**Background**

A builder of automatic packaging machines needs an actuator that presses a cam lever and then holds it. It asks for a size 23 stepper linear actuator with a roller at its tip; the lever's hardened track wipes sideways across the roller. It will take 1,000 a year on a contract renewed yearly, so tools made only for this version must pay back in the first year. The tools for our standard size 23 stepper motor may be used.

**Goals**

- Push 500 N at 4.8 mm/s over a 19.05 mm stroke, out and back in 8 s of every 32 s. Push 700 N at low speed and bear 890 N at rest.
- Hold the load with the power off.
- Move in steps of 0.005 mm or finer, and find home without a sensor.
- Keep the roller's axis within 5 degrees of upright.
- Let a fitter renew the tip with hand tools, and see from behind how far the rod is out.
- Cost no more than €170 to make.

**Constraints**

- Mounting: four No. 10 cap screws, 54 mm apart across and 44 mm in height, entered from the actuator's side. The machine's plate has a 42 mm hole and sheds heat at 2 K/W into air of up to 40 °C.
- At home the roller's crown stands 39 ±0.5 mm ahead of the mounting face.
- Room, without peg and cable: 72 mm wide, 72 mm high and 120 mm behind the mounting face. Mass: 1 kg at most.
- A light spring of the machine (10 N, 0.8 mm wire) hooks onto an upright peg on the centreline, 65 mm behind the mounting face, at 43.2 or 55.5 mm above the axis.
- Supply: two chopping bridges, 24 to 40 V, 1.3 A a phase, through a four-way latching plug of 5.08 mm pitch.
- Guards cover the unit in use.

The designer's answer:

**What the cam lever asks for**

The load pushes back along the axis; sideways there is only the roller's drag, about 500 × 0.1 × 2/6.35 = 16 N. I have four cases: 500 N moving, 700 N moving slowly, 890 N at rest, and a stall that the customer doesn't mention but will cause one day. With fresh grease and full current I estimate 1,440 N for that stall, so the parts in the thrust path must bear it too.

A motor beside the screw, with a belt, is the first layout I drop. A 56 mm motor plus a 32 mm bearing makes 88 mm, and there are 72. A screw turned by the motor, with a nut travelling inside the rod, would fit and have no tail. But the fitter wants to see the rod's position from behind, and a tail shows it for nothing. So the nut sits in a hollow rotor and the screw slides through it. The tail then stands 28.4 mm behind the rear face at home, 107.4 mm behind the mounting face, and 9.35 mm behind the rear face at full extension.

**Getting 500 N out of a size 23 motor**

A ball screw would need little torque, but also a brake to hold the load. A sliding thread holds by itself. I take a 3/8-40 Acme, 9.525 mm across with a lead of 0.635 mm. At 200 steps a turn that is 0.0032 mm a step; twice the lead would give 0.0064 and miss the target. The thread's slope is 0.635/(π × 9.2) = 0.022. Even if grease brings friction down to 0.05, the load can't drive it back.

At a friction of 0.1, 500 N need 500 × 4.6 × 0.125 = 290 N mm, or about 310 with the drag of bearings and guide. On 40 V I count on 400 from the motor at the 450 rpm that give 4.8 mm/s. For 700 N it is about 435 against 550 at low speed. A bronze nut whose friction rose to 0.15 would need about 430 N mm and stall, so the nut is PPS-GF40 with PTFE grease on a 303 stainless screw.

The price of this thread is heat. Some 290 N mm at 47 rad/s is 13.6 W in for 2.4 W of work, so 11 W stay in the nut. I make it thin and long, 11.6 mm across and 26 long, to lead that heat into the brass rotor tube. Forty-one turns carry 500 N at 1.5 MPa. The nut is moulded into the tube through four countersunk slots, then tapped true to the journals. As it shrinks, its lugs pull tight into the countersinks.

The motor is a two-phase hybrid: 44 stator sheets of 0.5 mm, two 50-tooth rotor cores of 16 sheets each, and a 2 mm ring magnet between them. Sheets, winding formers, lead insert and rear bell come from our standard motor's tools, which is the largest help towards €170. The air gap is 0.1 mm, so centring matters. Both end housings have a 35.01 mm spigot in the honed stator bore, turned in one chucking with the bearing seat, and the rotor is ground on its own journals after bonding.

For the bearings I weigh deep-groove against angular contact. A deep-groove bearing of 15 mm bore takes about 1.4 kN along its axis, which leaves nothing in a stall. A 7002C at the rear takes 2.6 kN and carries the push. A smaller 7902C in front takes 1.9 kN, for the pull at the home stop. A wave washer loads the pair with about 30 N.

**Keeping the roller upright, and finding home**

The rod must not turn. One key in a plastic guide would carry 300/4 = 75 N on roughly 9 mm² of flank, 8 MPa while sliding. Ten spline teeth bring that below 1 MPa. The 303 rod is hobbed, and an acetal bush is moulded into an aluminium guide sleeve. Its 0.12 mm of play a flank lets the roller swing 1.7 degrees either way.

The sleeve screws into the housing on M27 x 1, so it also sets the wave washer's gap of 0.5 mm, and a lock nut in the flange's recess holds it. Inside it is a shoulder that a steel washer on the rod meets 1 mm past full extension. Its front face is the home stop, where a ring on the clevis lands. The machine homes against it at 0.35 A and no sensor is needed. I estimate a pull of 240 to 470 N there.

The roller is 420 stainless, 12.7 mm across. It has to be hardened and ground, which the model doesn't state yet. At 890 N its 4.36 mm line of contact sees about 1,080 MPa against a flat steel track, which soft steel wouldn't survive. It turns on a PTFE-lined bush, 4 mm in bore and length: 890/16 = 56 MPa of the 140 allowed. The pin is a shoulder rivet of cold-drawn 304. Its weakest section is the 3 mm neck, with 445 N × 1.25 mm on 2.6 mm³, or 215 MPa; a stall makes it 350 against a yield of about 400.

The clevis screws onto the rod's M6 nose against a shim. A 0.01 mm change of shim turns it by 3.6 degrees, so the shim squares the roller whatever angle the sleeve ended at.

**Housing, peg and leads**

The front housing is the one large special piece. A casting die at perhaps €25,000 would put €25 on each unit in the first year, and the seats would still need turning. I mill it from 6061-T6. In steel it would weigh about 0.45 kg more and break the 1 kg limit. Its corners are notched so that the cap screws can enter from behind. The push returns from the rear bell through four M2.5 tie screws: 890/4/3.4 = 65 MPa each, only part of which adds to a preload that the model doesn't set yet. To keep the bell seated, that must exceed 223 N a screw, or 360 N for a stall.

The peg's place lies over the stator, behind the housing, so a 5 mm plate is screwed to the housing's top and reaches back over the motor. The post is turned 303 with a groove at each hooking height. At the upper one, 10 N × 22.3 mm puts 63 MPa on the stud's 3.3 mm relief. Two M4 holes underneath and two in one side are also there.

A ring-shaped board over the rear coils joins four coils in series for each phase. Four leads leave through an insert in the bell, potted there so that a pull doesn't reach the solder, and run in sleeving to the plug.

**Building and servicing it**

Stator and rotor are finished as blocks. Washer, stator, rotor and bell go into the housing from behind; the magnet is magnetised only after the tie screws are tight, so nothing drags the rotor aside. Screw and rod enter from the front, then sleeve and lock nut. The tip goes on next, and the plate after it. Last, the rod is run home and the roller's crown measured from the flange. Turning the ring there wouldn't move the crown, as the screw holds the rod. So the rod is run out, the supply cut, the ring turned by the difference from 39 mm, at 1 mm a turn, and its set screw tightened; a second run home checks it. To renew the tip, a fitter runs the rod out, holds the spline in a soft collet and turns the clevis off with a slim 9 mm spanner. On the clevis's head alone the roller would leave only 1.7 mm of the flats clear behind it, so they run 3 mm further back, over the bare thread ahead of the ring. A new tip needs its shim chosen and its ring set again. With the supply still cut, callipers carry over the old tip's length from the crown to the ring's rear face, which alone sets the crown at home, whatever the shim.

**Verdicts**

- 500 N at 4.8 mm/s: missed on 24 V, to be tested on 40 V. 700 N: to be tested. The torque margins are about 29% and 26%, the first on 40 V; on 24 V it is smaller. Torque at speed falls roughly with the voltage, and 400 × 24/40 = 240 N mm is less than 310, so there the 500 N are missed: can the buyer keep the supply at 40 V, or accept a slower push below it?
- 890 N at rest: met by calculation in pin, bush and bearings. In the roller it isn't shown until the model states its hardening, nor in the tie screws until I fix their strength class and tightening torque.
- Stroke: to be tested. Stops just 19.05 mm apart would leave nothing over for tolerances, and the shim alone shifts that by up to 0.25 either way. So the shoulder in the sleeve is bored 1 mm deeper and the stops lie 20.05 mm apart, which after the shim leaves 0.75 for the turned lengths and for setting the ring.
- Holding without power: met. Step: met, 0.0032 mm.
- Duty: to be tested. A quarter of 31 W plus the resting current is about 9 W, so the case settles near 58 °C.
- Home without a sensor: met. Crown at home: to be tested, 38.95 mm as drawn. The sleeve's own setting shifts it, so on each unit the ring is turned on its thread to suit, and the crown measured from the flange.
- Upright: to be tested. Play gives 1.7 degrees, and shims in 0.01 steps up to 1.8 more.
- Tip renewal: met, as the flats leave 1.7 + 3 = 4.7 mm for a slim open-ended spanner. Visible tail: met.
- Room: met, at 64.5 wide, 65.4 high over the plate's screws, and 107.4 behind the face. The lock nut, 36.5 across, passes the 42 mm hole.
- Mass: met on an estimate of 830 g.
- Mounting, peg, supply and plug: met, except for the 500 N push on 24 V.
- €170: not costed. Shared motor tools and the milled housing serve it, but parts and assembly have to be priced before release. So do the moulds for nut and spline bush, made only for this version: that they pay back over the first 1,000 units isn't shown.

Some weak spots stay open. The thread may reach 84 °C at the end of a move, close to the 90 °C where PPS softens, and higher off the heat sink. I must measure it at full duty on a 2 K/W plate in air of 40 °C; if it passes 90 °C, the nut needs another material. Glass-filled PPS can wear the screw once the grease is gone, so life needs a test. A full-current stall exceeds the 890 N limit; pin, bush and bearings bear it, and the tie screws need the preload above, but the machine must treat it as a fault. The gap between ring and sleeve closes on fingers and relies on the guards. These are open while the tip is renewed, so they need a switch that cuts the supply of both bridges; the thread then holds the rod. The guard switch and the supply belong to the buyer's machine, so the model below has neither, and I release nothing until the switch and the voltage are agreed.

design.py (build123d, millimetres) builds the pieces and their assembly, and ends with product, the parts list, where each made piece names the folder of its shop programs. Its other words: bodies: what moves as one, the first standing still; joins: how the copies of a body hold; joints: a tree, each at 0 in the pose drawn; flexible: thin and springy; stops: copies that meet at the end of a range; couples: gears, screws, belts and cables; cables: drawn only; order: each copy with the way it comes from, and how far; show: about six seconds of the product at work; stands: false if it is held, hung or bolted down; mounted: what a wall, door or bench holds; part_of: the larger machine; in_place: wound, tied or threaded where it sits; carries: the load of its use; yearly: how many are made in a year; spec: the ratings, loads, sizes and flows of such a product; drives: what moves each axis; tools: tool points with their payload. Part 1 of 2:

FILE: design.py
"""Size 23 captive stepper linear actuator with a roller tip."""
from math import acos, cos, degrees, hypot, pi, radians, sin, tan

from build123d import *


# Pieces on the motor's axis are built along their own Z, with Y up. Stations (_X) count rearward from the flange face.
BODY = 56.4  # NEMA 23
MOTOR_W = 56.1  # stator and bell, which the top plate overhangs
AXIS_Z = BODY / 2
LEAD_IN = 0.3
DRAFT, CORE_DRAFT, FINE_DRAFT = 1, 3, 0.5
THREAD_PLAY = 0.08  # off all diameters of an outside thread, cut with a full-form insert that tops the crests: 6g, with room for anodising

# Front housing
HOUSING_L = 46
FLANGE_W, FLANGE_T, FLANGE_R = 64.5, 9.5, 2
MOUNT_W, MOUNT_H, MOUNT_D = 54, 44, 5.2  # for four No. 10 cap screws of the host
MOUNT_CBORE_D, MOUNT_CBORE_DEPTH = 8.5, 3.5
SCALLOP = (BODY, 17.6, 15.8, 8, 2, 0.5)  # width, wall across, ledge up, radii of the cove, the wall's edge and the ledge's edge
RECESS_D = 45
RECESS_DEPTH = 9
SIDE_HOLE_X, SIDE_HOLE_PITCH = 16.3, 23
PLATE_HOLE_X, PLATE_HOLE_PITCH = 29, 19.05
M4_DEPTH, M4_DRILL_DEPTH = 8.5, 10.5
TIE_DEPTH, TIE_DRILL_DEPTH = 8.2, 10
FRONT_POCKET_DEPTH = 7.5
SEAT_FLOOR_X = 35

# Both end housings
POCKET_AF, POCKET_R = 51.4, 3.2  # eight-sided room for the coil ends
HUB_D = 35.8
SPIGOT_D, SPIGOT_L = 35.01, 1.5  # k6 in the stator's honed H6 bore, turned in one chucking with the bearing seat; ends 0.5 short of the rotor
TIE_W, TIE_H, TIE_HEAD_D, TIE_HEAD_T = 30.6, 50.4, 5, 2.1
TIE_D, TIE_L, TIE_HOLE_D = 2.5, 40, 2.7  # head as ISO 7045, but longer than its range
TAP_DRILL = {2.5: 2.05, 3: 2.5, 4: 3.3, 5: 4.2, 6: 5}
COARSE = {2.5: 0.45, 3: 0.5, 4: 0.7, 5: 0.8, 6: 1}

# Stator
SHEET_T, STATOR_SHEETS = 0.5, 44  # the thickness includes the strip's bonding varnish
STACK_L = SHEET_T * STATOR_SHEETS
NOTCH = (MOTOR_W, 18.2, 18.2, 5, 1.5, 1.5)  # as for the scallop
FACE_RELIEF_W, FACE_RELIEF_DEPTH, FACE_RELIEF_RAMP = 23, 0.25, 2
STATOR_BORE, AIR_GAP = 35, 0.1  # the rotor runs 0.02 off centre as a rule, and 0.05 with every fit at its limit and warm
POLES, POLE_TEETH, POLE_TOOTH_STEP = 8, 6, 6.9
POLE_W, SHOE_W, SHOE_BACK, YOKE_AF = 5.6, 11.2, 19.2, 49.4
TOOTH_GAP_W, TOOTH_GAP_DEPTH = 1.25, 0.9
PUNCH_R = 0.3

# Winding
FORMER_WALL, FORMER_H, FORMER_PLAY, LINER_L = 1, 5.8, 0.1, 10.7  # the board lies 1.5 above the coils; its joints are clipped to 0.8
RIM_H, BOSS_R, BOSS_W = 4, 23.7, 3.9  # the former's rim, with a boss for two terminals in each corner
TAB_GAP, TAB_H = 6.6, 6.8  # two tabs at the lead exit key the board and the insert
TERMINAL_D, TERMINAL_L, TERMINAL_DEPTH, TERMINAL_PRESS, TERMINAL_R, TERMINAL_PITCH = 0.8, 6.5, 2.8, 0.01, 24.85, 1.9
COIL_BUILD, COIL_W, COIL_WIRE_D, WRAP_L = 3.3, 3.2, 0.335, 1
BOARD_T, BOARD_AF, BOARD_BORE, BOARD_NOTCH_DEPTH, BOARD_NOTCH_R = 0.8, 49.2, 37.2, 2, 0.5
COIL_PAD_HOLE, LEAD_PAD_HOLE, LEAD_PAD_PITCH, LEAD_PAD_R = 1, 0.8, 2, 21.2
FILM_T, FILM_AF, FILM_BORE = 0.2, 48.6, 38.4

# Rear bell
BELL_L, BELL_EDGE_R, BELL_HOLE_D = 11, 0.8, 14.3
BELL_BACK_T, BELL_FILLET = 2.5, 0.8
BEARING_RELIEF_D, BEARING_RELIEF_DEPTH = 26, 0.5
SPARE_D = 2.5
SPARE_DEPTH, SPARE_DRILL_DEPTH = 5, 6.5
EXIT_W, EXIT_L = 7.6, 9.4
EXIT_PLAY, EXIT_LIP, EXIT_LIP_T, EXIT_LIP_L, EXIT_WALL = 0.15, 1, 0.6, 3.5, 1.2
EXIT_CUP_W, EXIT_CUP_L, EXIT_CUP_DEPTH, EXIT_SLOT_Z = 5.5, 2, 2.2, 6.8
LABEL_D, LABEL_T = 53, 0.15

# Rotor
BEARING_BORE, SHIELD_T = 15, 0.3  # two 15 degree angular contact bearings, face to face
BEARING_D, BEARING_W, BALL_D = 28, 7, 3.5  # 7902C in front, for the retract stop: 14 balls, C0 2.6 kN, axial load to 1.9 kN
REAR_BEARING_D, REAR_BEARING_W, REAR_BALL_D = 32, 9, 4.76  # 7002C for the thrust: 11 balls, C0 3.4 kN, axial load to 2.6 kN
HIGH_SHOULDER, LOW_SHOULDER = 0.55, 0.85  # off the balls' track, in ball radii
ROTOR_D = STATOR_BORE - 2 * AIR_GAP
ROTOR_TEETH, CORE_SHEETS = 50, 16
MAGNET_D, MAGNET_BORE, MAGNET_T = 30, 17.6, 2
TUBE_BORE, JOURNAL_D, SEAT_D, COLLAR_D = 10.2, 15.01, 17.5, 19  # journals fine-turned to m5
SEAT_PLAY = 0.04  # bond line; the teeth are ground true to the journals after bonding
KEY_W, KEY_H, KEYWAY_DEPTH, KEY_ANGLE = 2.5, 0.6, 0.8, 45
INDEX_D, INDEX_R, INDEX_ANGLE = 2, 12, 60  # two holes for the pins of the stacking and assembly nests
NUT_D, NUT_L, NUT_SLOT_W, NUT_SLOT_L, NUT_SLOT_SINK = 11.6, 26, 5, 10, 1.4  # thin and long, so that the thread's heat reaches the brass: 2.4 K/W
WAVE_D, WAVE_BORE, WAVE_T, WAVES = 27.6, 22, 0.4, 3
WAVE_GAP, WAVE_PRELOAD = 0.5, 0.3  # 30 N, with the sleeve a tenth of a turn back from solid; a push seats the rotor, and the retract stop lifts it 0.1 at most

# Guide
SLEEVE_D, SLEEVE_OUT, SLEEVE_AF, SLEEVE_FLAT_L = 28, 17.5, 27, 9.5
SLEEVE_THREAD_D, SLEEVE_PITCH, SLEEVE_HEAD_L, SLEEVE_RELIEF_W = 27, 1, 15.5, 2  # M27 x 1
SLEEVE_THROAT, SLEEVE_BORE, SLEEVE_PILOT_D, SLEEVE_PILOT_L = 12, 20, 25.6, 2
SLEEVE_ANGLE = 17.5
SPOT_D, SPOT_Z = 6, 6
LUG_D, BUSH_D, BUSH_L, BUSH_MOUTH, SPLINE_PLAY = 4, 15, 9, 1, 0.12
LOCK_COLLAR_D, LOCK_OUT, LOCK_SLIT_W, LOCK_ANGLE = 31.5, 3.7, 0.4, 15
LOCK_D, LOCK_COLLAR_L, LOCK_CONE_L, LOCK_BORE, LOCK_BORE_L = 36.5, 4.2, 1.4, 28.3, 4
LOCK_AF = 31.8  # hexagon for a 32 mm deep socket, which is 43 across and enters the recess

# Screw and plunger
SCREW_D, LEAD, SCREW_TAIL, TAIL_CHAMFER = 9.525, 0.635, 10.2, 1  # 3/8-40 Acme; cut, not rolled
GROOVE_ANGLE, BACKLASH, CREST_PLAY, ROOT_PLAY = 29, 0.05, 0.06, 0.12  # the running clearance comes off the screw: along its flanks, and off both diameters
GREASE = "synthetic PTFE grease, NLGI 2, -40 to 200 C"
STROKE, EXTENDED = 19.05, 18.2  # a 3/4 inch stroke
STOP_SPARE = 1  # the front stop lies this far past the stroke, for the shim, the turned lengths and the ring's setting
SPLINE_D, SPLINE_TEETH, SPLINE_MODULE, SPLINE_SHIFT, SPLINE_ANGLE = SCREW_D, 10, 0.8, 0.1, 25
SPLINE_L = 50
NOSE_D, NOSE_L, RUN_OUT = 6, 8, 1.5
STUB_D, STUB_L = 5, 11  # M5 into the screw
STUB_PILOT_D, STUB_PILOT_L, STUB_PILOT_PLAY = 6, 2.5, 0.02  # keeps screw and spline in line
SOCKET_L, SOCKET_THREAD_L, SOCKET_DRILL_L = 4.5, 12.5, 15  # depths in the screw's end
STOP_D, STOP_BORE, STOP_T = 18, 6.4, 1.6  # ISO 7093 washer

# Tip
CLEVIS_D, CLEVIS_L, CLEVIS_HEAD_L, CLEVIS_W, CLEVIS_H = 12.4, 18.9, 10.4, 8.8, 10.2
CLEVIS_THREAD_D, CLEVIS_PITCH = 11, 1
CLEVIS_SLOT_W, CLEVIS_SLOT_L = 5.2, 11
CLEVIS_FLAT_L = 13.4  # the flats run on over the bare thread, up to the ring: 4.7 clear of the roller for a slim spanner
CLEVIS_MOUTH_D, CLEVIS_MOUTH_L, CLEVIS_THREAD_L, CLEVIS_DRILL_L = 6.6, 1.6, 10, 11.7  # the mouth clears the nose's run-out
SHIM_D, SHIM_BORE, SHIM_T = 9.5, 6.1, 0.3  # chosen so that the tightened clevis stands square: 0.01 turns it by 3.6 degrees
RING_D, RING_L, RING_ANGLE, SET_SCREW_D, SET_SCREW_L = 19, 5.7, 12, 2.5, 3
KNURL_TEETH, KNURL_DEPTH, KNURL_ANGLE = 48, 0.35, 30
ROLLER_D, ROLLER_W, ROLLER_Z = 12.7, 4.76, 4.1
ROLLER_RIM_D, ROLLER_DISH = 11.3, 0.2
ROLLER_BORE, ROLLER_BUSH_BORE, ROLLER_BUSH_L, ROLLER_BUSH_PRESS = 5.5, 4.02, 4, 0.03  # wrapped bush, as fitted; it lies within the roller's hub
PIN_D, PIN_PROUD, PIN_RIM_D, PIN_RIM_T, PIN_HOLLOW_D, PIN_HOLLOW_DEPTH = 4, 0.7, 3.6, 0.4, 2, 1.8
PIN_TAIL_D, PIN_PLAY = 3, 0.025  # cold-drawn 304, which flares without splitting, yields at 400 MPa; the pin bears 220 in bending at the load limit and 350 in a stall

# Plate and post
PLATE_X, PLATE_L, PLATE_W, PLATE_T, PLATE_R = 22, 47, 31, 5, 5
PLATE_SPARE_X, POST_X = 25.2, 65
PLATE_SCREW_L = 12
POST_D, POST_FOOT_D, POST_L, POST_CHAMFER = 6.8, 7.2, 26, 0.5
POST_AF, POST_FLAT_Z, POST_FLAT_L, POST_ANGLE = 5, 3, 4, 56
POST_GROOVES, POST_GROOVE_W, POST_GROOVE_D = (10, 22.3), 0.9, 5.8
POST_STUD_D, POST_PITCH, POST_STUD_L, POST_RELIEF_D, POST_RELIEF_W = 4, 0.5, PLATE_T, 3.3, 1  # M4 x 0.5

# Plug, built with its wire face on z = 0 and its pins toward -Z
PLUG_PITCH, PLUG_W, PLUG_T, PLUG_BODY_L, PLUG_L = 5.08, 20.6, 7.4, 23.5, 32.5  # SMS series, four ways in a row
PLUG_CAVITY_D, PLUG_CAVITY_DEPTH = 4, 9
EAR_W, EAR_SPAN, EAR_T, EAR_DIMPLE_D, EAR_DIMPLE_DEPTH = 4.5, 11.4, 2.4, 2.6, 0.15
PIP_W, PIP_H, PIP_Z, PIP_L = 0.8, 0.4, 18.5, 1.6
SHROUD_SPAN, SHROUD_W, SHROUD_T, SHROUD_L, SHROUD_WALL = 23.2, 4.4, 8, 10, 0.9
LATCH_Z, LATCH_L, LATCH_W, LATCH_T, LATCH_GAP = 8, 23.5, 10, 1.6, 1.1
LATCH_PAD_L, LATCH_PAD_T, LATCH_WEB_Z, LATCH_WEB_L, LATCH_R = 3.6, 2.6, 17, 2.5, 0.5
LATCH_FORK_Z, LATCH_FORK_W, LATCH_FORK_GAP, LATCH_HOOK = 22.5, 13, 4.4, 1
CONTACT_D, CONTACT_L, CRIMP_D, CRIMP_L = 1.6, 22, 2.4, 5
PLUG_AT, PLUG_TURN = (126.2, -33.2, 38.6), (-31, -10, 61)
WIRE_D, SLEEVING_D = 1.3, 3.6

# Stations
STATOR_X = HOUSING_L
BELL_X = STATOR_X + STACK_L
REAR_X = BELL_X + BELL_L
MIDDLE_X = STATOR_X + STACK_L / 2
CORE_L = CORE_SHEETS * SHEET_T
CORE_X = MIDDLE_X - MAGNET_T / 2 - CORE_L
REAR_BEARING_X = REAR_X - BELL_BACK_T - REAR_BEARING_W
TUBE_L = 2 * (REAR_BEARING_X + REAR_BEARING_W - MIDDLE_X)
TUBE_X = MIDDLE_X - TUBE_L / 2
SLEEVE_L = SLEEVE_OUT + TUBE_X - WAVE_GAP
LOCK_L = LOCK_OUT + RECESS_DEPTH
SLEEVE_THREAD_Z = SLEEVE_HEAD_L + SLEEVE_RELIEF_W
SPLINE_X = -SLEEVE_OUT - EXTENDED
STOP_X = SPLINE_X + SPLINE_L
SCREW_X = STOP_X + STOP_T
SCREW_L = REAR_X + SCREW_TAIL - SCREW_X
SLEEVE_STOP_Z = SPLINE_L - STROKE - STOP_SPARE
CREST_D, NUT_CORE_D = SCREW_D - CREST_PLAY, SCREW_D - LEAD
GROOVE_DEPTH = (CREST_D - NUT_CORE_D + ROOT_PLAY) / 2
GROOVE_ROOT = round(LEAD / 2 + BACKLASH - (LEAD / 2 + ROOT_PLAY) * tan(radians(GROOVE_ANGLE / 2)), 3)
CLEVIS_X = SPLINE_X - SHIM_T - CLEVIS_L
STUB_Z = SPLINE_L + STOP_T + STUB_PILOT_L
PLUNGER_END = SPLINE_L + STOP_T + STUB_L
ROLLER_X = CLEVIS_X + ROLLER_Z
CHEEK_T = (CLEVIS_H - CLEVIS_SLOT_W) / 2
BOARD_X = BELL_X + FORMER_H
SPLINE_ROOT_D = SPLINE_MODULE * (SPLINE_TEETH - 2.5 + 2 * SPLINE_SHIFT)
COIL_R = (SHOE_BACK + YOKE_AF / 2) / 2
COIL_INSIDE = POLE_W / 2 + FORMER_PLAY + FORMER_WALL
BOARD_NOTCH_W = SHOE_W + 2 * FORMER_PLAY
TIES = [(i * TIE_W / 2, j * TIE_H / 2) for i in (1, -1) for j in (1, -1)]
SPARES = [(i * TIE_H / 2, i * TIE_W / 2) for i in (1, -1)]
LEAD_PADS = [((k - 1.5) * LEAD_PAD_PITCH, LEAD_PAD_R) for k in range(4)]
CONTACTS = [(k - 1.5) * PLUG_PITCH for k in range(4)]

UP = (Align.CENTER, Align.CENTER, Align.MIN)
DOWN = (Align.CENTER, Align.CENTER, Align.MAX)


def turned(point, angle):
    x, y = point
    return x * cos(radians(angle)) - y * sin(radians(angle)), x * sin(radians(angle)) + y * cos(radians(angle))


def half_section(points):
    """A lathe profile of (radius, z) points, to be revolved about Z."""
    with BuildSketch(Plane.XZ) as section:
        Polygon(*points, align=None)
    return section.sketch


def body_outline(width, wall, ledge, cove, wall_edge, ledge_edge):
    """The motor's square with its four corners notched for the mounting screws."""
    with BuildSketch() as outline:
        Rectangle(width, width)
        with GridLocations(2 * wall + BODY, 2 * ledge + BODY, 2, 2):
            RectangleRounded(BODY, BODY, cove, mode=Mode.SUBTRACT)
        fillet([v for v in outline.vertices() if abs(v.Y) > width / 2 - 0.01], wall_edge)
        fillet([v for v in outline.vertices() if abs(v.X) > width / 2 - 0.01], ledge_edge)
    return outline.sketch


def octagon(across, radius=0, bore=0):
    with BuildSketch() as shape:
        RegularPolygon(across / 2, POLES, major_radius=False, rotation=180 / POLES)
        if radius:
            fillet(shape.vertices(), radius)
        if bore:
            Circle(bore / 2, mode=Mode.SUBTRACT)
    return shape.sketch


def tapped_hole(d, depth, drilled, point=140):
    """A blind tapped hole that runs from z = 0 down, with a chamfered mouth."""
    core = TAP_DRILL[d] / 2
    with BuildPart() as hole:
        revolve(half_section([(0, 0), (d / 2 + 0.2, 0), (d / 2, -0.2), (d / 2, -depth), (core, -depth), (core, -drilled),
                              (0, -drilled - core / tan(radians(point / 2)))]), Axis.Z)
    return hole.part


def spline_section(play=0.0):
    """The involute teeth; play widens the section for the bush."""
    pitch_r = SPLINE_MODULE * SPLINE_TEETH / 2
    base_r = pitch_r * cos(radians(SPLINE_ANGLE))
    involute = lambda a: tan(a) - a
    at_base = (pi / 2 + 2 * SPLINE_SHIFT * tan(radians(SPLINE_ANGLE))) / SPLINE_TEETH + involute(radians(SPLINE_ANGLE))
    half = lambda r: degrees(at_base - involute(acos(min(base_r / r, 1))) + play / r)
    root, tip = SPLINE_ROOT_D / 2 + play, SPLINE_D / 2
    step = 360 / SPLINE_TEETH
    foot = root + SPLINE_MODULE / 4
    flank = [(foot, half(foot)), (pitch_r, half(pitch_r)), (tip + play, half(tip))]
    with BuildSketch() as section:
        with BuildLine():
            for k in range(SPLINE_TEETH):
                rising = [turned((r, 0), k * step - a) for r, a in flank]
                falling = [turned((r, 0), k * step + a) for r, a in flank]
                ThreePointArc(*rising)
                ThreePointArc(rising[-1], turned((tip + play, 0), k * step), falling[-1])
                ThreePointArc(*falling[::-1])
                ThreePointArc(falling[0], turned((root, 0), (k + 0.5) * step), turned((foot, 0), (k + 1) * step - half(foot)))
        make_face()
    return section.sketch


# ---------------------------------------------------------------- frame

def make_front_housing():
    with BuildPart() as housing:
        with BuildSketch():
            RectangleRounded(FLANGE_W, BODY, FLANGE_R)
        extrude(amount=FLANGE_T)
        extrude(Pos(0, 0, FLANGE_T) * body_outline(*SCALLOP), HOUSING_L - FLANGE_T, dir=(0, 0, 1))
        # room for the coil ends, round the bearing hub
        extrude(Pos(0, 0, HOUSING_L) * octagon(POCKET_AF, POCKET_R, HUB_D), FRONT_POCKET_DEPTH, dir=(0, 0, -1), mode=Mode.SUBTRACT)
        with Locations((0, 0, HOUSING_L)):
            Cylinder(SPIGOT_D / 2, SPIGOT_L, align=UP)
        # recess for the lock nut, M27 x 1 for the sleeve, and the bearing seat (H7) in line with it
        Cylinder(RECESS_D / 2, RECESS_DEPTH, align=UP, mode=Mode.SUBTRACT)
        Cylinder(SLEEVE_THREAD_D / 2, SEAT_FLOOR_X, align=UP, mode=Mode.SUBTRACT)
        with Locations((0, 0, SEAT_FLOOR_X)):
            Cylinder(BEARING_D / 2, HOUSING_L, align=UP, mode=Mode.SUBTRACT)
        chamfer(housing.edges().group_by(Axis.Z)[-1], LEAD_IN)
        chamfer([e for e in housing.edges().filter_by(GeomType.CIRCLE).filter_by_position(Axis.Z, RECESS_DEPTH, RECESS_DEPTH) if e.radius < RECESS_D / 2 - 1], LEAD_IN)
        chamfer(housing.edges().group_by(Axis.Z)[0], LEAD_IN)
        with Locations((0, 0, FLANGE_T)), GridLocations(MOUNT_W, MOUNT_H, 2, 2):
            Cylinder(MOUNT_D / 2, FLANGE_T, align=DOWN, mode=Mode.SUBTRACT)
            Cylinder(MOUNT_CBORE_D / 2, MOUNT_CBORE_DEPTH, align=DOWN, mode=Mode.SUBTRACT)
            Cone(MOUNT_CBORE_D / 2, MOUNT_CBORE_D / 2 + LEAD_IN, LEAD_IN, align=DOWN, mode=Mode.SUBTRACT)
        tie_hole, side_hole = tapped_hole(TIE_D, TIE_DEPTH, TIE_DRILL_DEPTH), tapped_hole(4, M4_DEPTH, M4_DRILL_DEPTH, 118)
        with Locations([(x, y, HOUSING_L) for x, y in TIES]):
            add(tie_hole, mode=Mode.SUBTRACT)
        with Locations([Plane(at, z_dir=out) for at, out in housing_side_holes()]):
            add(side_hole, mode=Mode.SUBTRACT)
    return housing.part


def housing_side_holes():
    """Mouth and outward direction of the M4 holes: two on top, two underneath, two in the near side."""
    return ([((i * PLATE_HOLE_PITCH / 2, j * BODY / 2, PLATE_HOLE_X), (0, j, 0)) for j in (1, -1) for i in (1, -1)]
            + [((-BODY / 2, i * SIDE_HOLE_PITCH / 2, SIDE_HOLE_X), (-1, 0, 0)) for i in (1, -1)])


def slot_corners():
    """The winding slot between the pole on +X and the next one; it opens into the bore."""
    step = 360 / POLES
    side = [(STATOR_BORE / 2 - 2, SHOE_W / 2), (SHOE_BACK, SHOE_W / 2), (SHOE_BACK, POLE_W / 2), (YOKE_AF / 2, POLE_W / 2)]
    return side + [(YOKE_AF / 2, YOKE_AF / 2 * tan(radians(step / 2)))] + [turned((u, -v), step) for u, v in side[::-1]]


def stator_gap_angles():
    return [k * 360 / POLES + (n - POLE_TEETH / 2 + 1) * POLE_TOOTH_STEP for k in range(POLES) for n in range(POLE_TEETH - 1)]


def face_relief():
    """The shallow flute in the stator's side on +X."""
    side, floor, half = MOTOR_W / 2, MOTOR_W / 2 - FACE_RELIEF_DEPTH, FACE_RELIEF_W / 2
    return [(side, -half - FACE_RELIEF_RAMP), (floor, -half), (floor, half), (side, half + FACE_RELIEF_RAMP)]


def make_stator_lamination():
    with BuildSketch() as slot:
        Polygon(*slot_corners(), align=None)
        fillet([v for v in slot.vertices() if hypot(v.X, v.Y) > SHOE_BACK], PUNCH_R)
    outline = body_outline(*NOTCH)
    with BuildPart() as sheet:
        with BuildSketch():
            add(outline)
            with PolarLocations(0, 4):
                Polygon(*face_relief()[::-1], align=None, mode=Mode.SUBTRACT)
            Circle(STATOR_BORE / 2, mode=Mode.SUBTRACT)
            with PolarLocations(0, POLES):
                add(slot.sketch, mode=Mode.SUBTRACT)
            with Locations([Rot(0, 0, a) * Pos(STATOR_BORE / 2 - TOOTH_GAP_DEPTH, 0) for a in stator_gap_angles()]):
                SlotOverall(4 * TOOTH_GAP_DEPTH, TOOTH_GAP_W, mode=Mode.SUBTRACT)
            with Locations(TIES):
                Circle(TIE_HOLE_D / 2, mode=Mode.SUBTRACT)
        extrude(amount=SHEET_T)
    return sheet.part


def terminals():
    """The pins on either side of each coil, pole by pole from +X."""
    return [[turned((TERMINAL_R, -side * TERMINAL_PITCH / 2), (k + side / 2) * 360 / POLES) for side in (-1, 1)] for k in range(POLES)]


def make_coil_former():
    """Lies on the stack's end face (z = 0); its liners reach down to the middle of the slots. The front one's bosses and tabs stay idle."""
    shoe, pole, yoke = SHOE_BACK + FORMER_PLAY, POLE_W / 2 + FORMER_PLAY, YOKE_AF / 2 - FORMER_PLAY
    with BuildSketch() as walls:
        add(octagon(2 * yoke))
        add(octagon(2 * (yoke - FORMER_WALL)), mode=Mode.SUBTRACT)
        with PolarLocations(shoe + FORMER_WALL / 2, POLES):
            Rectangle(FORMER_WALL, SHOE_W)
    with BuildSketch() as bosses:
        with PolarLocations(BOSS_R, POLES, start_angle=180 / POLES):
            Rectangle(yoke - shoe, BOSS_W, align=(Align.MIN, Align.CENTER))
        add(octagon(2 * yoke - FORMER_WALL), mode=Mode.INTERSECT)
    with BuildSketch() as plate:
        add([walls.sketch, bosses.sketch])
        with PolarLocations(COIL_R, POLES):
            Rectangle(yoke - shoe - FORMER_WALL, 2 * COIL_INSIDE)
    with BuildSketch() as liners:
        add(plate.sketch)
        with PolarLocations(COIL_R, POLES):
            Rectangle(2 * (yoke - shoe), 2 * pole, mode=Mode.SUBTRACT)
    with BuildPart() as former:
        extrude(plate.sketch, FORMER_WALL, dir=(0, 0, 1))
        extrude(Pos(0, 0, FORMER_WALL) * walls.sketch, TAB_H - FORMER_WALL, dir=(0, 0, 1), taper=FINE_DRAFT)
        extrude(Pos(0, 0, FORMER_WALL) * bosses.sketch, RIM_H - FORMER_WALL, dir=(0, 0, 1), taper=FINE_DRAFT)
        extrude([-face for face in liners.sketch.faces()], LINER_L, taper=FINE_DRAFT)
        # the walls step down to the board's seat, and to the rim at the terminals and between the tabs
        with BuildSketch(Plane.XY.offset(FORMER_H)):
            Circle(YOKE_AF)
            with Locations((0, yoke)):
                Rectangle(SHOE_W, 4 * FORMER_WALL, mode=Mode.SUBTRACT)
        with BuildSketch(Plane.XY.offset(RIM_H)):
            Circle(YOKE_AF)
            with PolarLocations(COIL_R, POLES):
                Rectangle(2 * (yoke - shoe), SHOE_W, mode=Mode.SUBTRACT)
            with Locations((0, yoke)):
                Rectangle(TAB_GAP, 4 * FORMER_WALL)
        extrude(amount=TAB_H, mode=Mode.SUBTRACT)
        with Locations([(*at, RIM_H) for pair in terminals() for at in pair]):
            Cylinder(TERMINAL_D / 2, TERMINAL_DEPTH, align=DOWN, mode=Mode.SUBTRACT)
    return former.part


def make_coil():
    """One coil on the pole at +X, about the stack's middle; the winder wraps its two ends round their terminals."""
    inside_l, bore = STACK_L + 2 * FORMER_WALL, (TERMINAL_D + TERMINAL_PRESS) / 2
    top = inside_l / 2 + COIL_BUILD
    with BuildPart() as coil:
        with BuildSketch(Plane.YZ.offset(COIL_R)):
            RectangleRounded(2 * (COIL_INSIDE + COIL_BUILD), 2 * top, COIL_BUILD)
            Rectangle(2 * COIL_INSIDE, inside_l, mode=Mode.SUBTRACT)
        extrude(amount=COIL_W / 2, both=True)
        for x, y in terminals()[0]:
            with Locations(Plane((x, y, top), z_dir=(0, -y, 0))):
                Cylinder(COIL_WIRE_D / 2, abs(y) - POLE_W / 2, align=UP)
            with Locations((x, y, STACK_L / 2 + RIM_H + FORMER_PLAY)):
                Cylinder(bore + COIL_WIRE_D, WRAP_L, align=UP)
                Cylinder(bore, WRAP_L, align=UP, mode=Mode.SUBTRACT)
    return coil.part


def make_terminal_pin():
    with BuildPart() as pin:
        Cylinder((TERMINAL_D + TERMINAL_PRESS) / 2, TERMINAL_L, align=UP)
        chamfer(pin.edges().filter_by(GeomType.CIRCLE), LEAD_IN)
    return pin.part


def board_outline():
    """The notch fits round the former's tabs in one position only, and lets the leads out."""
    with BuildSketch() as outline:
        add(octagon(BOARD_AF, bore=BOARD_BORE))
        with Locations((0, BOARD_AF / 2)):
            RectangleRounded(BOARD_NOTCH_W, 2 * BOARD_NOTCH_DEPTH, BOARD_NOTCH_R, mode=Mode.SUBTRACT)
    return outline.sketch


def make_lead_board():
    outline = board_outline()
    with BuildPart() as board:
        with BuildSketch():
            add(outline)
            with Locations([at for pair in terminals() for at in pair]):
                Circle(COIL_PAD_HOLE / 2, mode=Mode.SUBTRACT)
            with Locations(LEAD_PADS):
                Circle(LEAD_PAD_HOLE / 2, mode=Mode.SUBTRACT)
        extrude(amount=BOARD_T)
    return board.part


def make_insulating_film():
    with BuildPart() as film:
        extrude(octagon(FILM_AF, POCKET_R, FILM_BORE), FILM_T)
    return film.part


def exit_outline(play=0.0):
    """The lead exit seen from above: open toward the stator, round at the rear."""
    with BuildSketch(Plane.XZ) as outline:
        with Locations((0, EXIT_L - EXIT_W / 2)):
            Circle(EXIT_W / 2 - play)
            Rectangle(EXIT_W - 2 * play, EXIT_L - EXIT_W / 2, align=(Align.CENTER, Align.MAX))
    return outline.sketch


def rear_bell_outside():
    with BuildPart() as outside:
        extrude(body_outline(*NOTCH), BELL_L, taper=DRAFT)
        fillet(outside.edges().group_by(Axis.Z)[-1], BELL_EDGE_R)
    return outside.part


def rear_bell_shell():
    """The bell's drafted shell, before its hub is bored."""
    depth = BELL_L - BELL_BACK_T
    with BuildPart() as room:
        extrude(octagon(POCKET_AF, POCKET_R), depth, taper=CORE_DRAFT)
        Cone(HUB_D / 2, HUB_D / 2 + depth * tan(radians(CORE_DRAFT)), depth, align=UP, mode=Mode.SUBTRACT)
        fillet(room.edges().group_by(Axis.Z)[-1], BELL_FILLET)
    with BuildPart() as shell:
        add(rear_bell_outside())
        add(room.part, mode=Mode.SUBTRACT)
        with BuildSketch(Plane.XZ.offset(-BODY / 2)):
            with Locations((0, EXIT_L - EXIT_W / 2)):
                Circle(EXIT_W / 2)
            flare = (EXIT_L - EXIT_W / 2) * tan(radians(DRAFT))
            Polygon((-EXIT_W / 2 - flare, 0), (EXIT_W / 2 + flare, 0), (EXIT_W / 2, EXIT_L - EXIT_W / 2), (-EXIT_W / 2, EXIT_L - EXIT_W / 2), align=None)
        extrude(amount=(BODY - YOKE_AF) / 2, mode=Mode.SUBTRACT)
    return shell.part


def make_rear_bell():
    floor = BELL_L - BELL_BACK_T
    shell, spare = rear_bell_shell(), tapped_hole(SPARE_D, SPARE_DEPTH, SPARE_DRILL_DEPTH, 118)
    with BuildPart() as bell:
        add(shell)
        Cylinder(SPIGOT_D / 2, SPIGOT_L, align=DOWN)
        # bearing seat (H7); its floor is relieved so that only the outer ring bears
        with Locations((0, 0, floor)):
            Cylinder(REAR_BEARING_D / 2, floor + SPIGOT_L, align=DOWN, mode=Mode.SUBTRACT)
            Cylinder(BEARING_RELIEF_D / 2, BEARING_RELIEF_DEPTH, align=UP, mode=Mode.SUBTRACT)
            Cylinder(BELL_HOLE_D / 2, BELL_BACK_T, align=UP, mode=Mode.SUBTRACT)
        chamfer(bell.edges().group_by(Axis.Z)[0], LEAD_IN)
        with Locations(TIES):
            Cylinder(TIE_HOLE_D / 2, BELL_L, align=UP, mode=Mode.SUBTRACT)
        with Locations([(x, y, BELL_L) for x, y in SPARES]):
            add(spare, mode=Mode.SUBTRACT)
    return bell.part


def lead_insert_hollow():
    with BuildPart() as hollow:
        with BuildSketch(Plane.XZ.offset(-YOKE_AF / 2)):
            with Locations((0, EXIT_WALL)):
                RectangleRounded(EXIT_W - 2 * (EXIT_PLAY + EXIT_WALL), RIM_H - EXIT_WALL, 0.6, align=(Align.CENTER, Align.MIN))
        extrude(amount=EXIT_WALL - (MOTOR_W - YOKE_AF) / 2)
    return hollow.part


def make_lead_insert():
    """Fills the bell's notch; its lip lies between the bell's wall and the coil former, and its tongue between the former's tabs."""
    inside = YOKE_AF / 2
    with BuildPart() as insert:
        extrude(Pos(0, inside, 0) * exit_outline(EXIT_PLAY), MOTOR_W / 2 - inside, dir=(0, 1, 0))
        with Locations((0, inside, 0)):
            Box(EXIT_W + 2 * EXIT_LIP, EXIT_LIP_T, EXIT_LIP_L, align=(Align.CENTER, Align.MIN, Align.MIN))
        with Locations((0, inside, RIM_H)):
            Box(TAB_GAP - FORMER_PLAY, FORMER_WALL, EXIT_WALL, align=(Align.CENTER, Align.MAX, Align.MIN))
        # a throat that the four leads fill, so that the resin stays in the cup above it
        with BuildSketch(Plane.XZ.offset(-inside)):
            with Locations((0, EXIT_SLOT_Z)):
                SlotOverall(4 * WIRE_D, WIRE_D)
        extrude(amount=inside - BODY / 2, mode=Mode.SUBTRACT)
        with BuildSketch(Plane.XZ.offset(-MOTOR_W / 2)):
            with Locations((0, EXIT_SLOT_Z)):
                SlotOverall(EXIT_CUP_W, EXIT_CUP_L)
        extrude(amount=EXIT_CUP_DEPTH, mode=Mode.SUBTRACT)
        add(lead_insert_hollow(), mode=Mode.SUBTRACT)
    return insert.part


def make_lead_potting():
    """Fills the insert's cup round the four leads, and keeps a pull off their solder joints."""
    with BuildPart() as potting:
        with BuildSketch(Plane.XZ.offset(-MOTOR_W / 2)):
            with Locations((0, EXIT_SLOT_Z)):
                SlotOverall(EXIT_CUP_W, EXIT_CUP_L)
                SlotOverall(4 * WIRE_D, WIRE_D, mode=Mode.SUBTRACT)
        extrude(amount=EXIT_CUP_DEPTH)
    return potting.part


def make_label():
    with BuildPart() as label:
        with BuildSketch():
            Circle(LABEL_D / 2)
            Circle(BELL_HOLE_D / 2, mode=Mode.SUBTRACT)
        extrude(amount=LABEL_T)
    return label.part


# ---------------------------------------------------------------- rotor

def nut_slots():
    """The four countersunk slots that key the nut, about the tube's middle. As the nut shrinks it draws its lugs' heads tight into the countersinks."""
    with BuildPart() as slots:
        for k in range(4):
            plane = Plane.YZ.rotated((0, 0, 90 * k))
            with BuildSketch(plane):
                SlotOverall(NUT_SLOT_L, NUT_SLOT_W, rotation=90)
            extrude(amount=SEAT_D / 2)
            with BuildSketch(plane.offset(SEAT_D / 2 + NUT_SLOT_SINK)):
                SlotOverall(NUT_SLOT_L + 4 * NUT_SLOT_SINK, NUT_SLOT_W + 4 * NUT_SLOT_SINK, rotation=90)
            with BuildSketch(plane.offset(SEAT_D / 2 - NUT_SLOT_SINK)):
                SlotOverall(NUT_SLOT_L, NUT_SLOT_W, rotation=90)
            loft(ruled=True)
    return slots.part


def make_rotor_tube():
    """Built about its middle."""
    end, shoulder, stop = TUBE_L / 2, REAR_BEARING_X - MIDDLE_X, CORE_X - MIDDLE_X
    bore, journal, seat = TUBE_BORE / 2, JOURNAL_D / 2, SEAT_D / 2
    slots = nut_slots()
    with BuildPart() as tube:
        revolve(half_section([(bore, -end), (journal - LEAD_IN, -end), (journal, LEAD_IN - end), (journal, BEARING_W - end), (COLLAR_D / 2, BEARING_W - end),
                              (COLLAR_D / 2, stop), (seat, stop), (seat, shoulder - LEAD_IN), (seat - LEAD_IN, shoulder), (journal, shoulder),
                              (journal, end - LEAD_IN), (journal - LEAD_IN, end), (bore, end)]), Axis.Z)
        Cylinder(NUT_D / 2, NUT_L, mode=Mode.SUBTRACT)
        add(slots, mode=Mode.SUBTRACT)
        with BuildSketch(Plane.YZ.rotated((0, 0, KEY_ANGLE)).offset(seat - KEYWAY_DEPTH)):
            with Locations((0, (stop + end) / 2 - KEY_W / 4)):
                SlotOverall(end - stop + KEY_W / 2, KEY_W, rotation=90)
        extrude(amount=SEAT_D / 2, mode=Mode.SUBTRACT)
    return tube.part


def make_drive_nut():
    """Moulded into the rotor tube, and keyed by its slots."""
    slots = nut_slots()
    with BuildPart() as nut:
        add(slots)
        Cylinder(SEAT_D / 2, NUT_L, mode=Mode.INTERSECT)
        Cylinder(NUT_D / 2, NUT_L)
        Cylinder(SCREW_D / 2, NUT_L, mode=Mode.SUBTRACT)  # its 3/8-40 Acme thread is tapped, not moulded on a threaded core
    return nut.part


def rotor_gap_angles():
    """A quarter of a tooth off the key: turning the second core over sets it half a tooth from the first."""
    return [(k + 0.25) * 360 / ROTOR_TEETH for k in range(ROTOR_TEETH)]


def make_rotor_lamination():
    """The index holes lie opposite each other on a line askew to the key, so that a sheet or a core fits its nest one way up only."""
    with BuildPart() as sheet:
        with BuildSketch():
            Circle(ROTOR_D / 2)
            Circle((SEAT_D + SEAT_PLAY) / 2, mode=Mode.SUBTRACT)
            with Locations((SEAT_D / 2, 0)):
                RectangleRounded(2 * KEY_H, KEY_W - SEAT_PLAY, PUNCH_R)
            with PolarLocations(INDEX_R, 2, start_angle=INDEX_ANGLE):
                Circle(INDEX_D / 2, mode=Mode.SUBTRACT)
            with Locations([Rot(0, 0, a) * Pos(ROTOR_D / 2 + TOOTH_GAP_DEPTH, 0) for a in rotor_gap_angles()]):
                SlotOverall(4 * TOOTH_GAP_DEPTH, TOOTH_GAP_W, mode=Mode.SUBTRACT)
        extrude(amount=SHEET_T / 2, both=True)
    return sheet.part


def ring(outside, bore, length):
    with BuildPart() as plain:
        Cylinder(outside / 2, length, align=UP)
        Cylinder(bore / 2, length, align=UP, mode=Mode.SUBTRACT)
    return plain.part


def make_ring_magnet():
    return ring(MAGNET_D, MAGNET_BORE, MAGNET_T)


def inner_ring(outside, width, ball):
    track = (BEARING_BORE + outside) / 4
    plain = ring(2 * track - HIGH_SHOULDER * ball, BEARING_BORE, width)
    with BuildPart() as inner:
        add(plain)
        chamfer(inner.edges().filter_by(GeomType.CIRCLE).sort_by(SortBy.RADIUS)[:2], LEAD_IN)
        with Locations((0, 0, width / 2)):
            Torus(track, ball / 2 + 0.02, mode=Mode.SUBTRACT)
    return inner.part


def outer_ring(outside, width, ball, shoulders):
    """With its balls and its two seals. Of its shoulders, front and rear, the high one takes the thrust and faces away from the rotor."""
    track = (BEARING_BORE + outside) / 4
    front, rear = (track + shoulder * ball / 2 for shoulder in shoulders)
    shield = ring(2 * track + ball, 2 * track - HIGH_SHOULDER * ball + 0.5, SHIELD_T)
    with BuildPart() as outer:
        revolve(half_section([(front, 0), (outside / 2, 0), (outside / 2, width), (rear, width), (rear, width / 2), (front, width / 2)]), Axis.Z)
        chamfer(outer.edges().filter_by(GeomType.CIRCLE).sort_by(SortBy.RADIUS)[-2:], LEAD_IN)
        with Locations((0, 0, SHIELD_T), (0, 0, width - 2 * SHIELD_T)):
            add(shield)
        with Locations((0, 0, width / 2)):
            Torus(track, ball / 2)  # the room that balls and cage sweep
    return outer.part


def make_bearing_inner_ring():
    return inner_ring(BEARING_D, BEARING_W, BALL_D)


def make_bearing_outer_ring():
    return outer_ring(BEARING_D, BEARING_W, BALL_D, (HIGH_SHOULDER, LOW_SHOULDER))


def make_rear_bearing_inner_ring():
    return inner_ring(REAR_BEARING_D, REAR_BEARING_W, REAR_BALL_D)


def make_rear_bearing_outer_ring():
    return outer_ring(REAR_BEARING_D, REAR_BEARING_W, REAR_BALL_D, (LOW_SHOULDER, HIGH_SHOULDER))


def make_wave_washer():
    """About its middle plane, higher than its gap by the preload."""
    swing = (WAVE_GAP + WAVE_PRELOAD - WAVE_T) / 2
    rims = [Edge.make_spline([Vector(*turned((d / 2, 0), a), swing * cos(radians(WAVES * a)) - WAVE_T / 2) for a in range(0, 360, 10)], periodic=True)
            for d in (WAVE_BORE, WAVE_D)]
    with BuildPart() as washer:
        add(Solid.extrude(Face.make_surface_from_curves(*rims), (0, 0, WAVE_T)))
    return washer.part


# ---------------------------------------------------------------- guide

def bush_lugs():
    """Four countersunk radial holes in the sleeve, which the bush fills. As it shrinks it draws these heads tight, and they keep it centred."""
    sink = (SPOT_D - LUG_D) / 2
    with BuildPart() as lug:
        revolve(half_section([(0, BUSH_D / 2 - 1), (LUG_D / 2, BUSH_D / 2 - 1), (LUG_D / 2, SLEEVE_D / 2 - sink), (SPOT_D / 2, SLEEVE_D / 2), (0, SLEEVE_D / 2)]), Axis.Z)
    return [Pos(0, 0, SPOT_Z) * Rot(0, 0, k * 90) * Rot(0, 90, 0) * lug.part for k in range(4)]


def make_guide_sleeve():
    """The bush sits on the front end of its throat; the stop washer meets the rear end."""
    outside, thread, pilot, shoulder = SLEEVE_D / 2, SLEEVE_THREAD_D / 2, SLEEVE_PILOT_D / 2, SLEEVE_L - SLEEVE_PILOT_L
    lugs = bush_lugs()
    with BuildPart() as sleeve:
        revolve(half_section([(BUSH_D / 2, 0), (outside - LEAD_IN, 0), (outside, LEAD_IN), (outside, SLEEVE_HEAD_L), (pilot, SLEEVE_HEAD_L),
                              (pilot, SLEEVE_THREAD_Z), (thread, SLEEVE_THREAD_Z), (thread, shoulder - thread + pilot), (pilot, shoulder),
                              (pilot, SLEEVE_L), (SLEEVE_BORE / 2, SLEEVE_L), (SLEEVE_BORE / 2, SLEEVE_STOP_Z), (SLEEVE_THROAT / 2, SLEEVE_STOP_Z),
                              (SLEEVE_THROAT / 2, BUSH_L), (BUSH_D / 2, BUSH_L)]), Axis.Z)
        add(lugs, mode=Mode.SUBTRACT)
        with BuildSketch():
            with PolarLocations(SLEEVE_AF / 2, 2, start_angle=45):
                Rectangle(SLEEVE_D, SLEEVE_D, align=(Align.MIN, Align.CENTER))
        extrude(amount=SLEEVE_FLAT_L, mode=Mode.SUBTRACT)
    return sleeve.part


def make_spline_bush():
    """Moulded into the sleeve; its teeth keep the plunger from turning."""
    lugs, teeth = bush_lugs(), spline_section(SPLINE_PLAY)
    mouth, throat = SPLINE_D / 2 + 2 * SPLINE_PLAY, SPLINE_ROOT_D / 2
    with BuildPart() as bush:
        Cylinder(BUSH_D / 2, BUSH_L, align=UP)
        add(lugs)
        Cylinder(SLEEVE_D / 2, BUSH_L, align=UP, mode=Mode.INTERSECT)
        extrude(teeth, BUSH_L, dir=(0, 0, 1), mode=Mode.SUBTRACT)
        Cone(mouth, throat, BUSH_MOUTH, align=UP, mode=Mode.SUBTRACT)
        with Locations((0, 0, BUSH_L)):
            Cone(throat, mouth, BUSH_MOUTH, align=DOWN, mode=Mode.SUBTRACT)
    return bush.part


def make_lock_nut():
    collar, rim, thread = LOCK_COLLAR_D / 2, LOCK_D / 2, SLEEVE_THREAD_D / 2
    with BuildPart() as nut:
        revolve(half_section([(LOCK_BORE / 2, 0), (collar - LEAD_IN, 0), (collar, LEAD_IN), (collar, LOCK_COLLAR_L), (rim, LOCK_COLLAR_L + LOCK_CONE_L),
                              (rim, LOCK_L - LEAD_IN), (rim - LEAD_IN, LOCK_L), (thread, LOCK_L), (thread, LOCK_BORE_L), (LOCK_BORE / 2, LOCK_BORE_L)]), Axis.Z)
        with BuildSketch():
            RegularPolygon(LOCK_AF / 2, 6, major_radius=False)
        extrude(amount=LOCK_L, mode=Mode.INTERSECT)
        Box(LOCK_SLIT_W, LOCK_D, LOCK_COLLAR_L, align=UP, mode=Mode.SUBTRACT)
    return nut.part


# ---------------------------------------------------------------- plunger

def make_lead_screw():
    outside, bore, tapped, core = CREST_D / 2, STUB_PILOT_D / 2, STUB_D / 2, TAP_DRILL[STUB_D] / 2
    root, mouth = outside - GROOVE_DEPTH, outside + 0.05
    flare = (mouth - root) * tan(radians(GROOVE_ANGLE / 2))
    section = half_section([(root, -GROOVE_ROOT / 2), (mouth, -GROOVE_ROOT / 2 - flare), (mouth, GROOVE_ROOT / 2 + flare), (root, GROOVE_ROOT / 2)])
    with BuildPart() as turn:
        with BuildLine():
            Helix(LEAD, LEAD, outside)
        sweep(section, is_frenet=True)
    with BuildPart() as screw:
        revolve(half_section([(bore + LEAD_IN, 0), (outside - LEAD, 0), (outside, LEAD), (outside, SCREW_L - TAIL_CHAMFER), (outside - TAIL_CHAMFER, SCREW_L), (0, SCREW_L),
                              (0, SOCKET_DRILL_L + core / tan(radians(70))), (core, SOCKET_DRILL_L), (core, SOCKET_THREAD_L), (tapped, SOCKET_THREAD_L),
                              (tapped, SOCKET_L + (bore - tapped) / tan(radians(70))), (bore, SOCKET_L), (bore, LEAD_IN)]), Axis.Z)
        with Locations([(0, 0, k * LEAD) for k in range(-1, int(SCREW_L / LEAD) + 2)]):
            add(turn.part, mode=Mode.SUBTRACT)
    return screw.part


def plunger_profile():
    """The turned blank, with z = 0 at the spline's front shoulder."""
    outside, nose, pilot, stub = SPLINE_D / 2, NOSE_D / 2, (STUB_PILOT_D - STUB_PILOT_PLAY) / 2, STUB_D / 2
    start = 2 * LEAD_IN
    return [(0, -NOSE_L), (nose - start, -NOSE_L), (nose, start - NOSE_L), (nose, 0), (outside - LEAD_IN, 0), (outside, LEAD_IN),
            (outside, SPLINE_L - LEAD_IN), (outside - LEAD_IN, SPLINE_L), (pilot, SPLINE_L), (pilot, STUB_Z - pilot + stub), (stub, STUB_Z),
            (stub, PLUNGER_END - start), (stub - start, PLUNGER_END), (0, PLUNGER_END)]

def make_plunger():
    with BuildSketch() as gaps:
        Circle(SPLINE_D)
        add(spline_section(), mode=Mode.SUBTRACT)
    with BuildPart() as plunger:
        revolve(half_section(plunger_profile()), Axis.Z)
        extrude(gaps.sketch, SPLINE_L, dir=(0, 0, 1), mode=Mode.SUBTRACT)
    return plunger.part


def make_stop_washer():
    """Clamped between plunger and screw; at the front stop the screw's end presses it straight onto the sleeve."""
    return ring(STOP_D, STOP_BORE, STOP_T)


def make_clevis_shim():
    return ring(SHIM_D, SHIM_BORE, SHIM_T)


def make_clevis():
    """Screws onto the plunger's nose; the tapped hole opens into the slot."""
    head, thread, mouth, tapped, core = CLEVIS_D / 2, CLEVIS_THREAD_D / 2, CLEVIS_MOUTH_D / 2, NOSE_D / 2, TAP_DRILL[NOSE_D] / 2
    step, end, floor = (CLEVIS_L - depth for depth in (CLEVIS_MOUTH_L, CLEVIS_THREAD_L, CLEVIS_DRILL_L))
    with BuildPart() as clevis:
        revolve(half_section([(0, 0), (head, 0), (head, CLEVIS_HEAD_L - head + thread), (thread, CLEVIS_HEAD_L), (thread, CLEVIS_L - 0.6), (thread - 0.6, CLEVIS_L),
                              (mouth + LEAD_IN, CLEVIS_L), (mouth, CLEVIS_L - LEAD_IN), (mouth, step), (tapped, step), (tapped, end), (core, end), (core, floor),
                              (0, floor - core / tan(radians(70)))]), Axis.Z)
        with BuildSketch():
            Circle(CLEVIS_D)
            Rectangle(CLEVIS_W, CLEVIS_H, mode=Mode.SUBTRACT)
        extrude(amount=CLEVIS_FLAT_L, mode=Mode.SUBTRACT)
        Box(CLEVIS_D, CLEVIS_SLOT_W, CLEVIS_SLOT_L, align=UP, mode=Mode.SUBTRACT)
        with Locations(Pos(0, 0, ROLLER_Z) * Rot(90, 0, 0)):
            Cylinder(PIN_D / 2, CLEVIS_D, align=DOWN, mode=Mode.SUBTRACT)
            Cylinder(PIN_TAIL_D / 2, CLEVIS_D, align=UP, mode=Mode.SUBTRACT)
    return clevis.part


def make_stop_ring():
    """With three tommy holes and a tapped one for its set screw."""
    with BuildPart() as stop:
        add(ring(RING_D, CLEVIS_THREAD_D, RING_L))
        chamfer(stop.edges().filter_by(GeomType.CIRCLE), LEAD_IN)
        # diamond knurl
        for hand in (1, -1):
            with Locations((0, 0, RING_L / 2)), PolarLocations(RING_D / 2 - KNURL_DEPTH, KNURL_TEETH, start_angle=hand), Locations(Rot(hand * KNURL_ANGLE, 0, -45)):
                Box(2 * KNURL_DEPTH, 2 * KNURL_DEPTH, 1.3 * RING_L, align=(Align.MIN, Align.MIN, Align.CENTER), mode=Mode.SUBTRACT)
        for k in range(4):
            with Locations(Pos(0, 0, RING_L / 2) * Rot(0, 0, k * 90) * Rot(0, 90, 0)):
                Cylinder((SET_SCREW_D if k == 2 else TAP_DRILL[SET_SCREW_D]) / 2, RING_D, align=UP, mode=Mode.SUBTRACT)
    return stop.part


def roller_profile():
    bore, rim, outside, face = ROLLER_BORE / 2, ROLLER_RIM_D / 2, ROLLER_D / 2, ROLLER_W / 2
    side = [(bore, face - ROLLER_DISH - 0.2), (bore + 0.2, face - ROLLER_DISH), (rim, face - ROLLER_DISH), (rim, face), (outside - 0.2, face), (outside, face - 0.2)]
    return side + [(r, -z) for r, z in side[::-1]]


def make_roller():
    with BuildPart() as roller:
        revolve(half_section(roller_profile()), Axis.Z)
    return roller.part


def make_roller_bush():
    return ring(ROLLER_BORE + ROLLER_BUSH_PRESS, ROLLER_BUSH_BORE, ROLLER_BUSH_L)


def pin_profile(tail):
    """The pin as turned, with z = 0 at its shoulder and a tail of that length."""
    body, neck, hollow, edge = (PIN_D - PIN_PLAY) / 2, (PIN_TAIL_D - PIN_PLAY) / 2, PIN_HOLLOW_D / 2, 0.2
    top, floor = CLEVIS_H - CHEEK_T + PIN_PROUD, PIN_HOLLOW_DEPTH - CHEEK_T - PIN_RIM_T
    return [(0, top), (body - edge, top), (body, top - edge), (body, edge / 2), (body - edge / 2, 0), (neck, 0), (neck, -tail), (hollow, -tail), (hollow, floor),
            (0, floor + hollow / tan(radians(70)))]


def make_roller_pin():
    """A shoulder rivet as set: the lower cheek is caught between its shoulder and its flared tail, so that setting doesn't close the fork."""
    with BuildPart() as pin:
        revolve(half_section(pin_profile(CHEEK_T)), Axis.Z)
        with BuildSketch(Plane.XY.offset(-CHEEK_T)):
            Circle(PIN_RIM_D / 2)
            Circle(PIN_HOLLOW_D / 2, mode=Mode.SUBTRACT)
        extrude(amount=-PIN_RIM_T)
        fillet(pin.edges().group_by(Axis.Z)[0], 0.3)
    return pin.part


# ---------------------------------------------------------------- plate and post

def plate_holes():
    """From the plate's front edge: the two screw holes, the spare M3 and the post's M4."""
    return [(PLATE_HOLE_X - PLATE_X, i * PLATE_HOLE_PITCH / 2) for i in (1, -1)], (PLATE_SPARE_X - PLATE_X, 0), (POST_X - PLATE_X, 0)


def make_top_plate():
    screws, spare, post = plate_holes()
    with BuildPart() as plate:
        with BuildSketch():
            RectangleRounded(PLATE_L, PLATE_W, PLATE_R, align=(Align.MIN, Align.CENTER))
        extrude(amount=PLATE_T)
        with Locations([(*at, PLATE_T) for at in screws]):
            Hole(4.5 / 2)
        for at, d in ((spare, 3), (post, POST_STUD_D)):
            with Locations((*at, PLATE_T)):
                CounterSinkHole(d / 2, d / 2 + 0.2, counter_sink_angle=90)
    return plate.part


def make_post():
    outside, foot, stud, relief = POST_D / 2, POST_FOOT_D / 2, POST_STUD_D / 2, POST_RELIEF_D / 2
    with BuildPart() as post:
        revolve(half_section([(0, -POST_STUD_L), (relief, -POST_STUD_L), (stud, stud - relief - POST_STUD_L), (stud, -POST_RELIEF_W), (relief, -POST_RELIEF_W), (relief, 0),
                              (foot, 0), (foot, POST_GROOVES[0]), (outside, POST_GROOVES[0]), (outside, POST_L - POST_CHAMFER), (outside - POST_CHAMFER, POST_L), (0, POST_L)]), Axis.Z)
        groove = ring(2 * POST_D, POST_GROOVE_D, POST_GROOVE_W)
        with Locations([(0, 0, z - POST_GROOVE_W / 2) for z in POST_GROOVES]):
            add(groove, mode=Mode.SUBTRACT)
        with Locations((0, 0, POST_FLAT_Z)), PolarLocations(POST_AF / 2, 2):
            Box(POST_D, POST_D, POST_FLAT_L, align=(Align.MIN, Align.CENTER, Align.MIN), mode=Mode.SUBTRACT)
    return post.part


# ---------------------------------------------------------------- bought screws and plug

def hex_socket(across):
    with BuildSketch() as socket:
        RegularPolygon(across / 2, 6, major_radius=False)
    return socket.sketch


def make_tie_screw():
    with BuildPart() as screw:
        Cylinder(TIE_HEAD_D / 2, TIE_HEAD_T, align=UP)
        fillet(screw.edges().sort_by(Axis.Z)[-1], 1.2)
        Cylinder(TIE_D / 2, TIE_L, align=DOWN)
        chamfer(screw.edges().sort_by(Axis.Z)[0], LEAD_IN)
        with BuildSketch(Plane.XY.offset(TIE_HEAD_T)):
            Rectangle(2.9, 0.8)
            Rectangle(0.8, 2.9)
        extrude(amount=-1.3, mode=Mode.SUBTRACT)
    return screw.part


def make_plate_screw():
    with BuildPart() as screw:
        Cylinder(7 / 2, 4, align=UP)
        Cylinder(4 / 2, PLATE_SCREW_L, align=DOWN)
        chamfer([screw.edges().sort_by(Axis.Z)[k] for k in (0, -1)], 0.4)
        extrude(Pos(0, 0, 4) * hex_socket(3), 2.2, dir=(0, 0, -1), mode=Mode.SUBTRACT)
    return screw.part


def make_set_screw():
    with BuildPart() as screw:
        Cylinder(SET_SCREW_D / 2, SET_SCREW_L, align=DOWN)
        chamfer(screw.edges().sort_by(Axis.Z)[0], 0.3)
        extrude(hex_socket(1.3), 1.2, dir=(0, 0, -1), mode=Mode.SUBTRACT)
    return screw.part


def make_plug():
    face = PLUG_T / 2 + LATCH_GAP
    with BuildPart() as latch:
        with BuildSketch(Plane.YZ) as side:
            Polygon((face, -LATCH_Z), (face + LATCH_PAD_T, -LATCH_Z), (face + LATCH_PAD_T, -LATCH_Z - LATCH_PAD_L), (face + LATCH_T, -LATCH_Z - LATCH_PAD_L),
                    (face + LATCH_T, -LATCH_Z - LATCH_L), (face, -LATCH_Z - LATCH_L), (face - LATCH_HOOK, 2 - LATCH_Z - LATCH_L), (face, 2 - LATCH_Z - LATCH_L), align=None)
            fillet(side.vertices().group_by(Axis.Y)[0].sort_by(Axis.X)[-1], LATCH_R)
        extrude(amount=LATCH_FORK_W / 2, both=True)
        with Locations((0, face, -LATCH_WEB_Z - LATCH_WEB_L)), GridLocations(LATCH_W + LATCH_FORK_W, 0, 2, 1):
            Box(LATCH_FORK_W, PLUG_T, PLUG_L, align=UP, mode=Mode.SUBTRACT)
        with Locations((0, face, -LATCH_FORK_Z)):
            Box(LATCH_FORK_GAP, PLUG_T, PLUG_L, align=DOWN, mode=Mode.SUBTRACT)
        with Locations((0, face - LATCH_GAP / 2, -LATCH_WEB_Z)):
            Box(LATCH_W, LATCH_GAP, LATCH_WEB_L, align=DOWN)
    with BuildPart() as plug:
        with BuildSketch(Plane.XY.offset(-PLUG_L)):
            Rectangle(SHROUD_SPAN, SHROUD_T)
            Rectangle(SHROUD_SPAN - 2 * SHROUD_WALL, SHROUD_T - 2 * SHROUD_WALL, mode=Mode.SUBTRACT)
            Rectangle(SHROUD_SPAN - 2 * SHROUD_W, SHROUD_T, mode=Mode.SUBTRACT)
        extrude(amount=SHROUD_L)
        Box(PLUG_W, PLUG_T, PLUG_BODY_L, align=DOWN)
        with Locations((0, 0, -PLUG_BODY_L)):
            Box(SHROUD_SPAN, PLUG_T, PLUG_BODY_L - PLUG_L + SHROUD_L, align=UP)
        # a pip marks pin 1
        with Locations((-PLUG_W / 2, 0, -PIP_Z)):
            Box(2 * PIP_H, PIP_W, PIP_L, align=DOWN)
        with BuildSketch():
            with GridLocations(PLUG_W - EAR_W, 0, 2, 1):
                RectangleRounded(EAR_W, EAR_SPAN, 0.8)
        extrude(amount=-EAR_T)
        with GridLocations(PLUG_W - EAR_W, (EAR_SPAN + PLUG_CAVITY_D) / 2, 2, 2):
            Cylinder(EAR_DIMPLE_D / 2, EAR_DIMPLE_DEPTH, align=DOWN, mode=Mode.SUBTRACT)
        with PolarLocations(0, 2):
            add(latch.part)
        with Locations([(x, 0, 0) for x in CONTACTS]):
            Cylinder(PLUG_CAVITY_D / 2, PLUG_CAVITY_DEPTH, align=DOWN, mode=Mode.SUBTRACT)
            Cylinder(CONTACT_D / 2, PLUG_L, align=DOWN, mode=Mode.SUBTRACT)
    return plug.part


def make_plug_pin():
    """Its crimp barrel stands on z = 0, the floor of the plug's cavity."""
    with BuildPart() as pin:
        Cylinder(CONTACT_D / 2, CONTACT_L, align=DOWN)
        fillet(pin.edges().sort_by(Axis.Z)[0], 0.6)
        Cylinder(CRIMP_D / 2, CRIMP_L, align=UP)
    return pin.part


# ---------------------------------------------------------------- assembly

def on_axis(x, angle=0):
    """The place of a piece at station x, turned about the motor's axis."""
    return Plane((x, 0, AXIS_Z), x_dir=(0, 1, 0), z_dir=(1, 0, 0)).location * Rot(0, 0, angle)


def spot(place, *at):
    return list((place * Pos(*at)).position)


def way(place, *along):
    return list((place * Pos(*along)).position - place.position)


PLUG = Location(PLUG_AT, PLUG_TURN)
ROLLER = on_axis(ROLLER_X) * Rot(-90, 0, 0)
RING = on_axis(SPLINE_X - RING_L, RING_ANGLE)
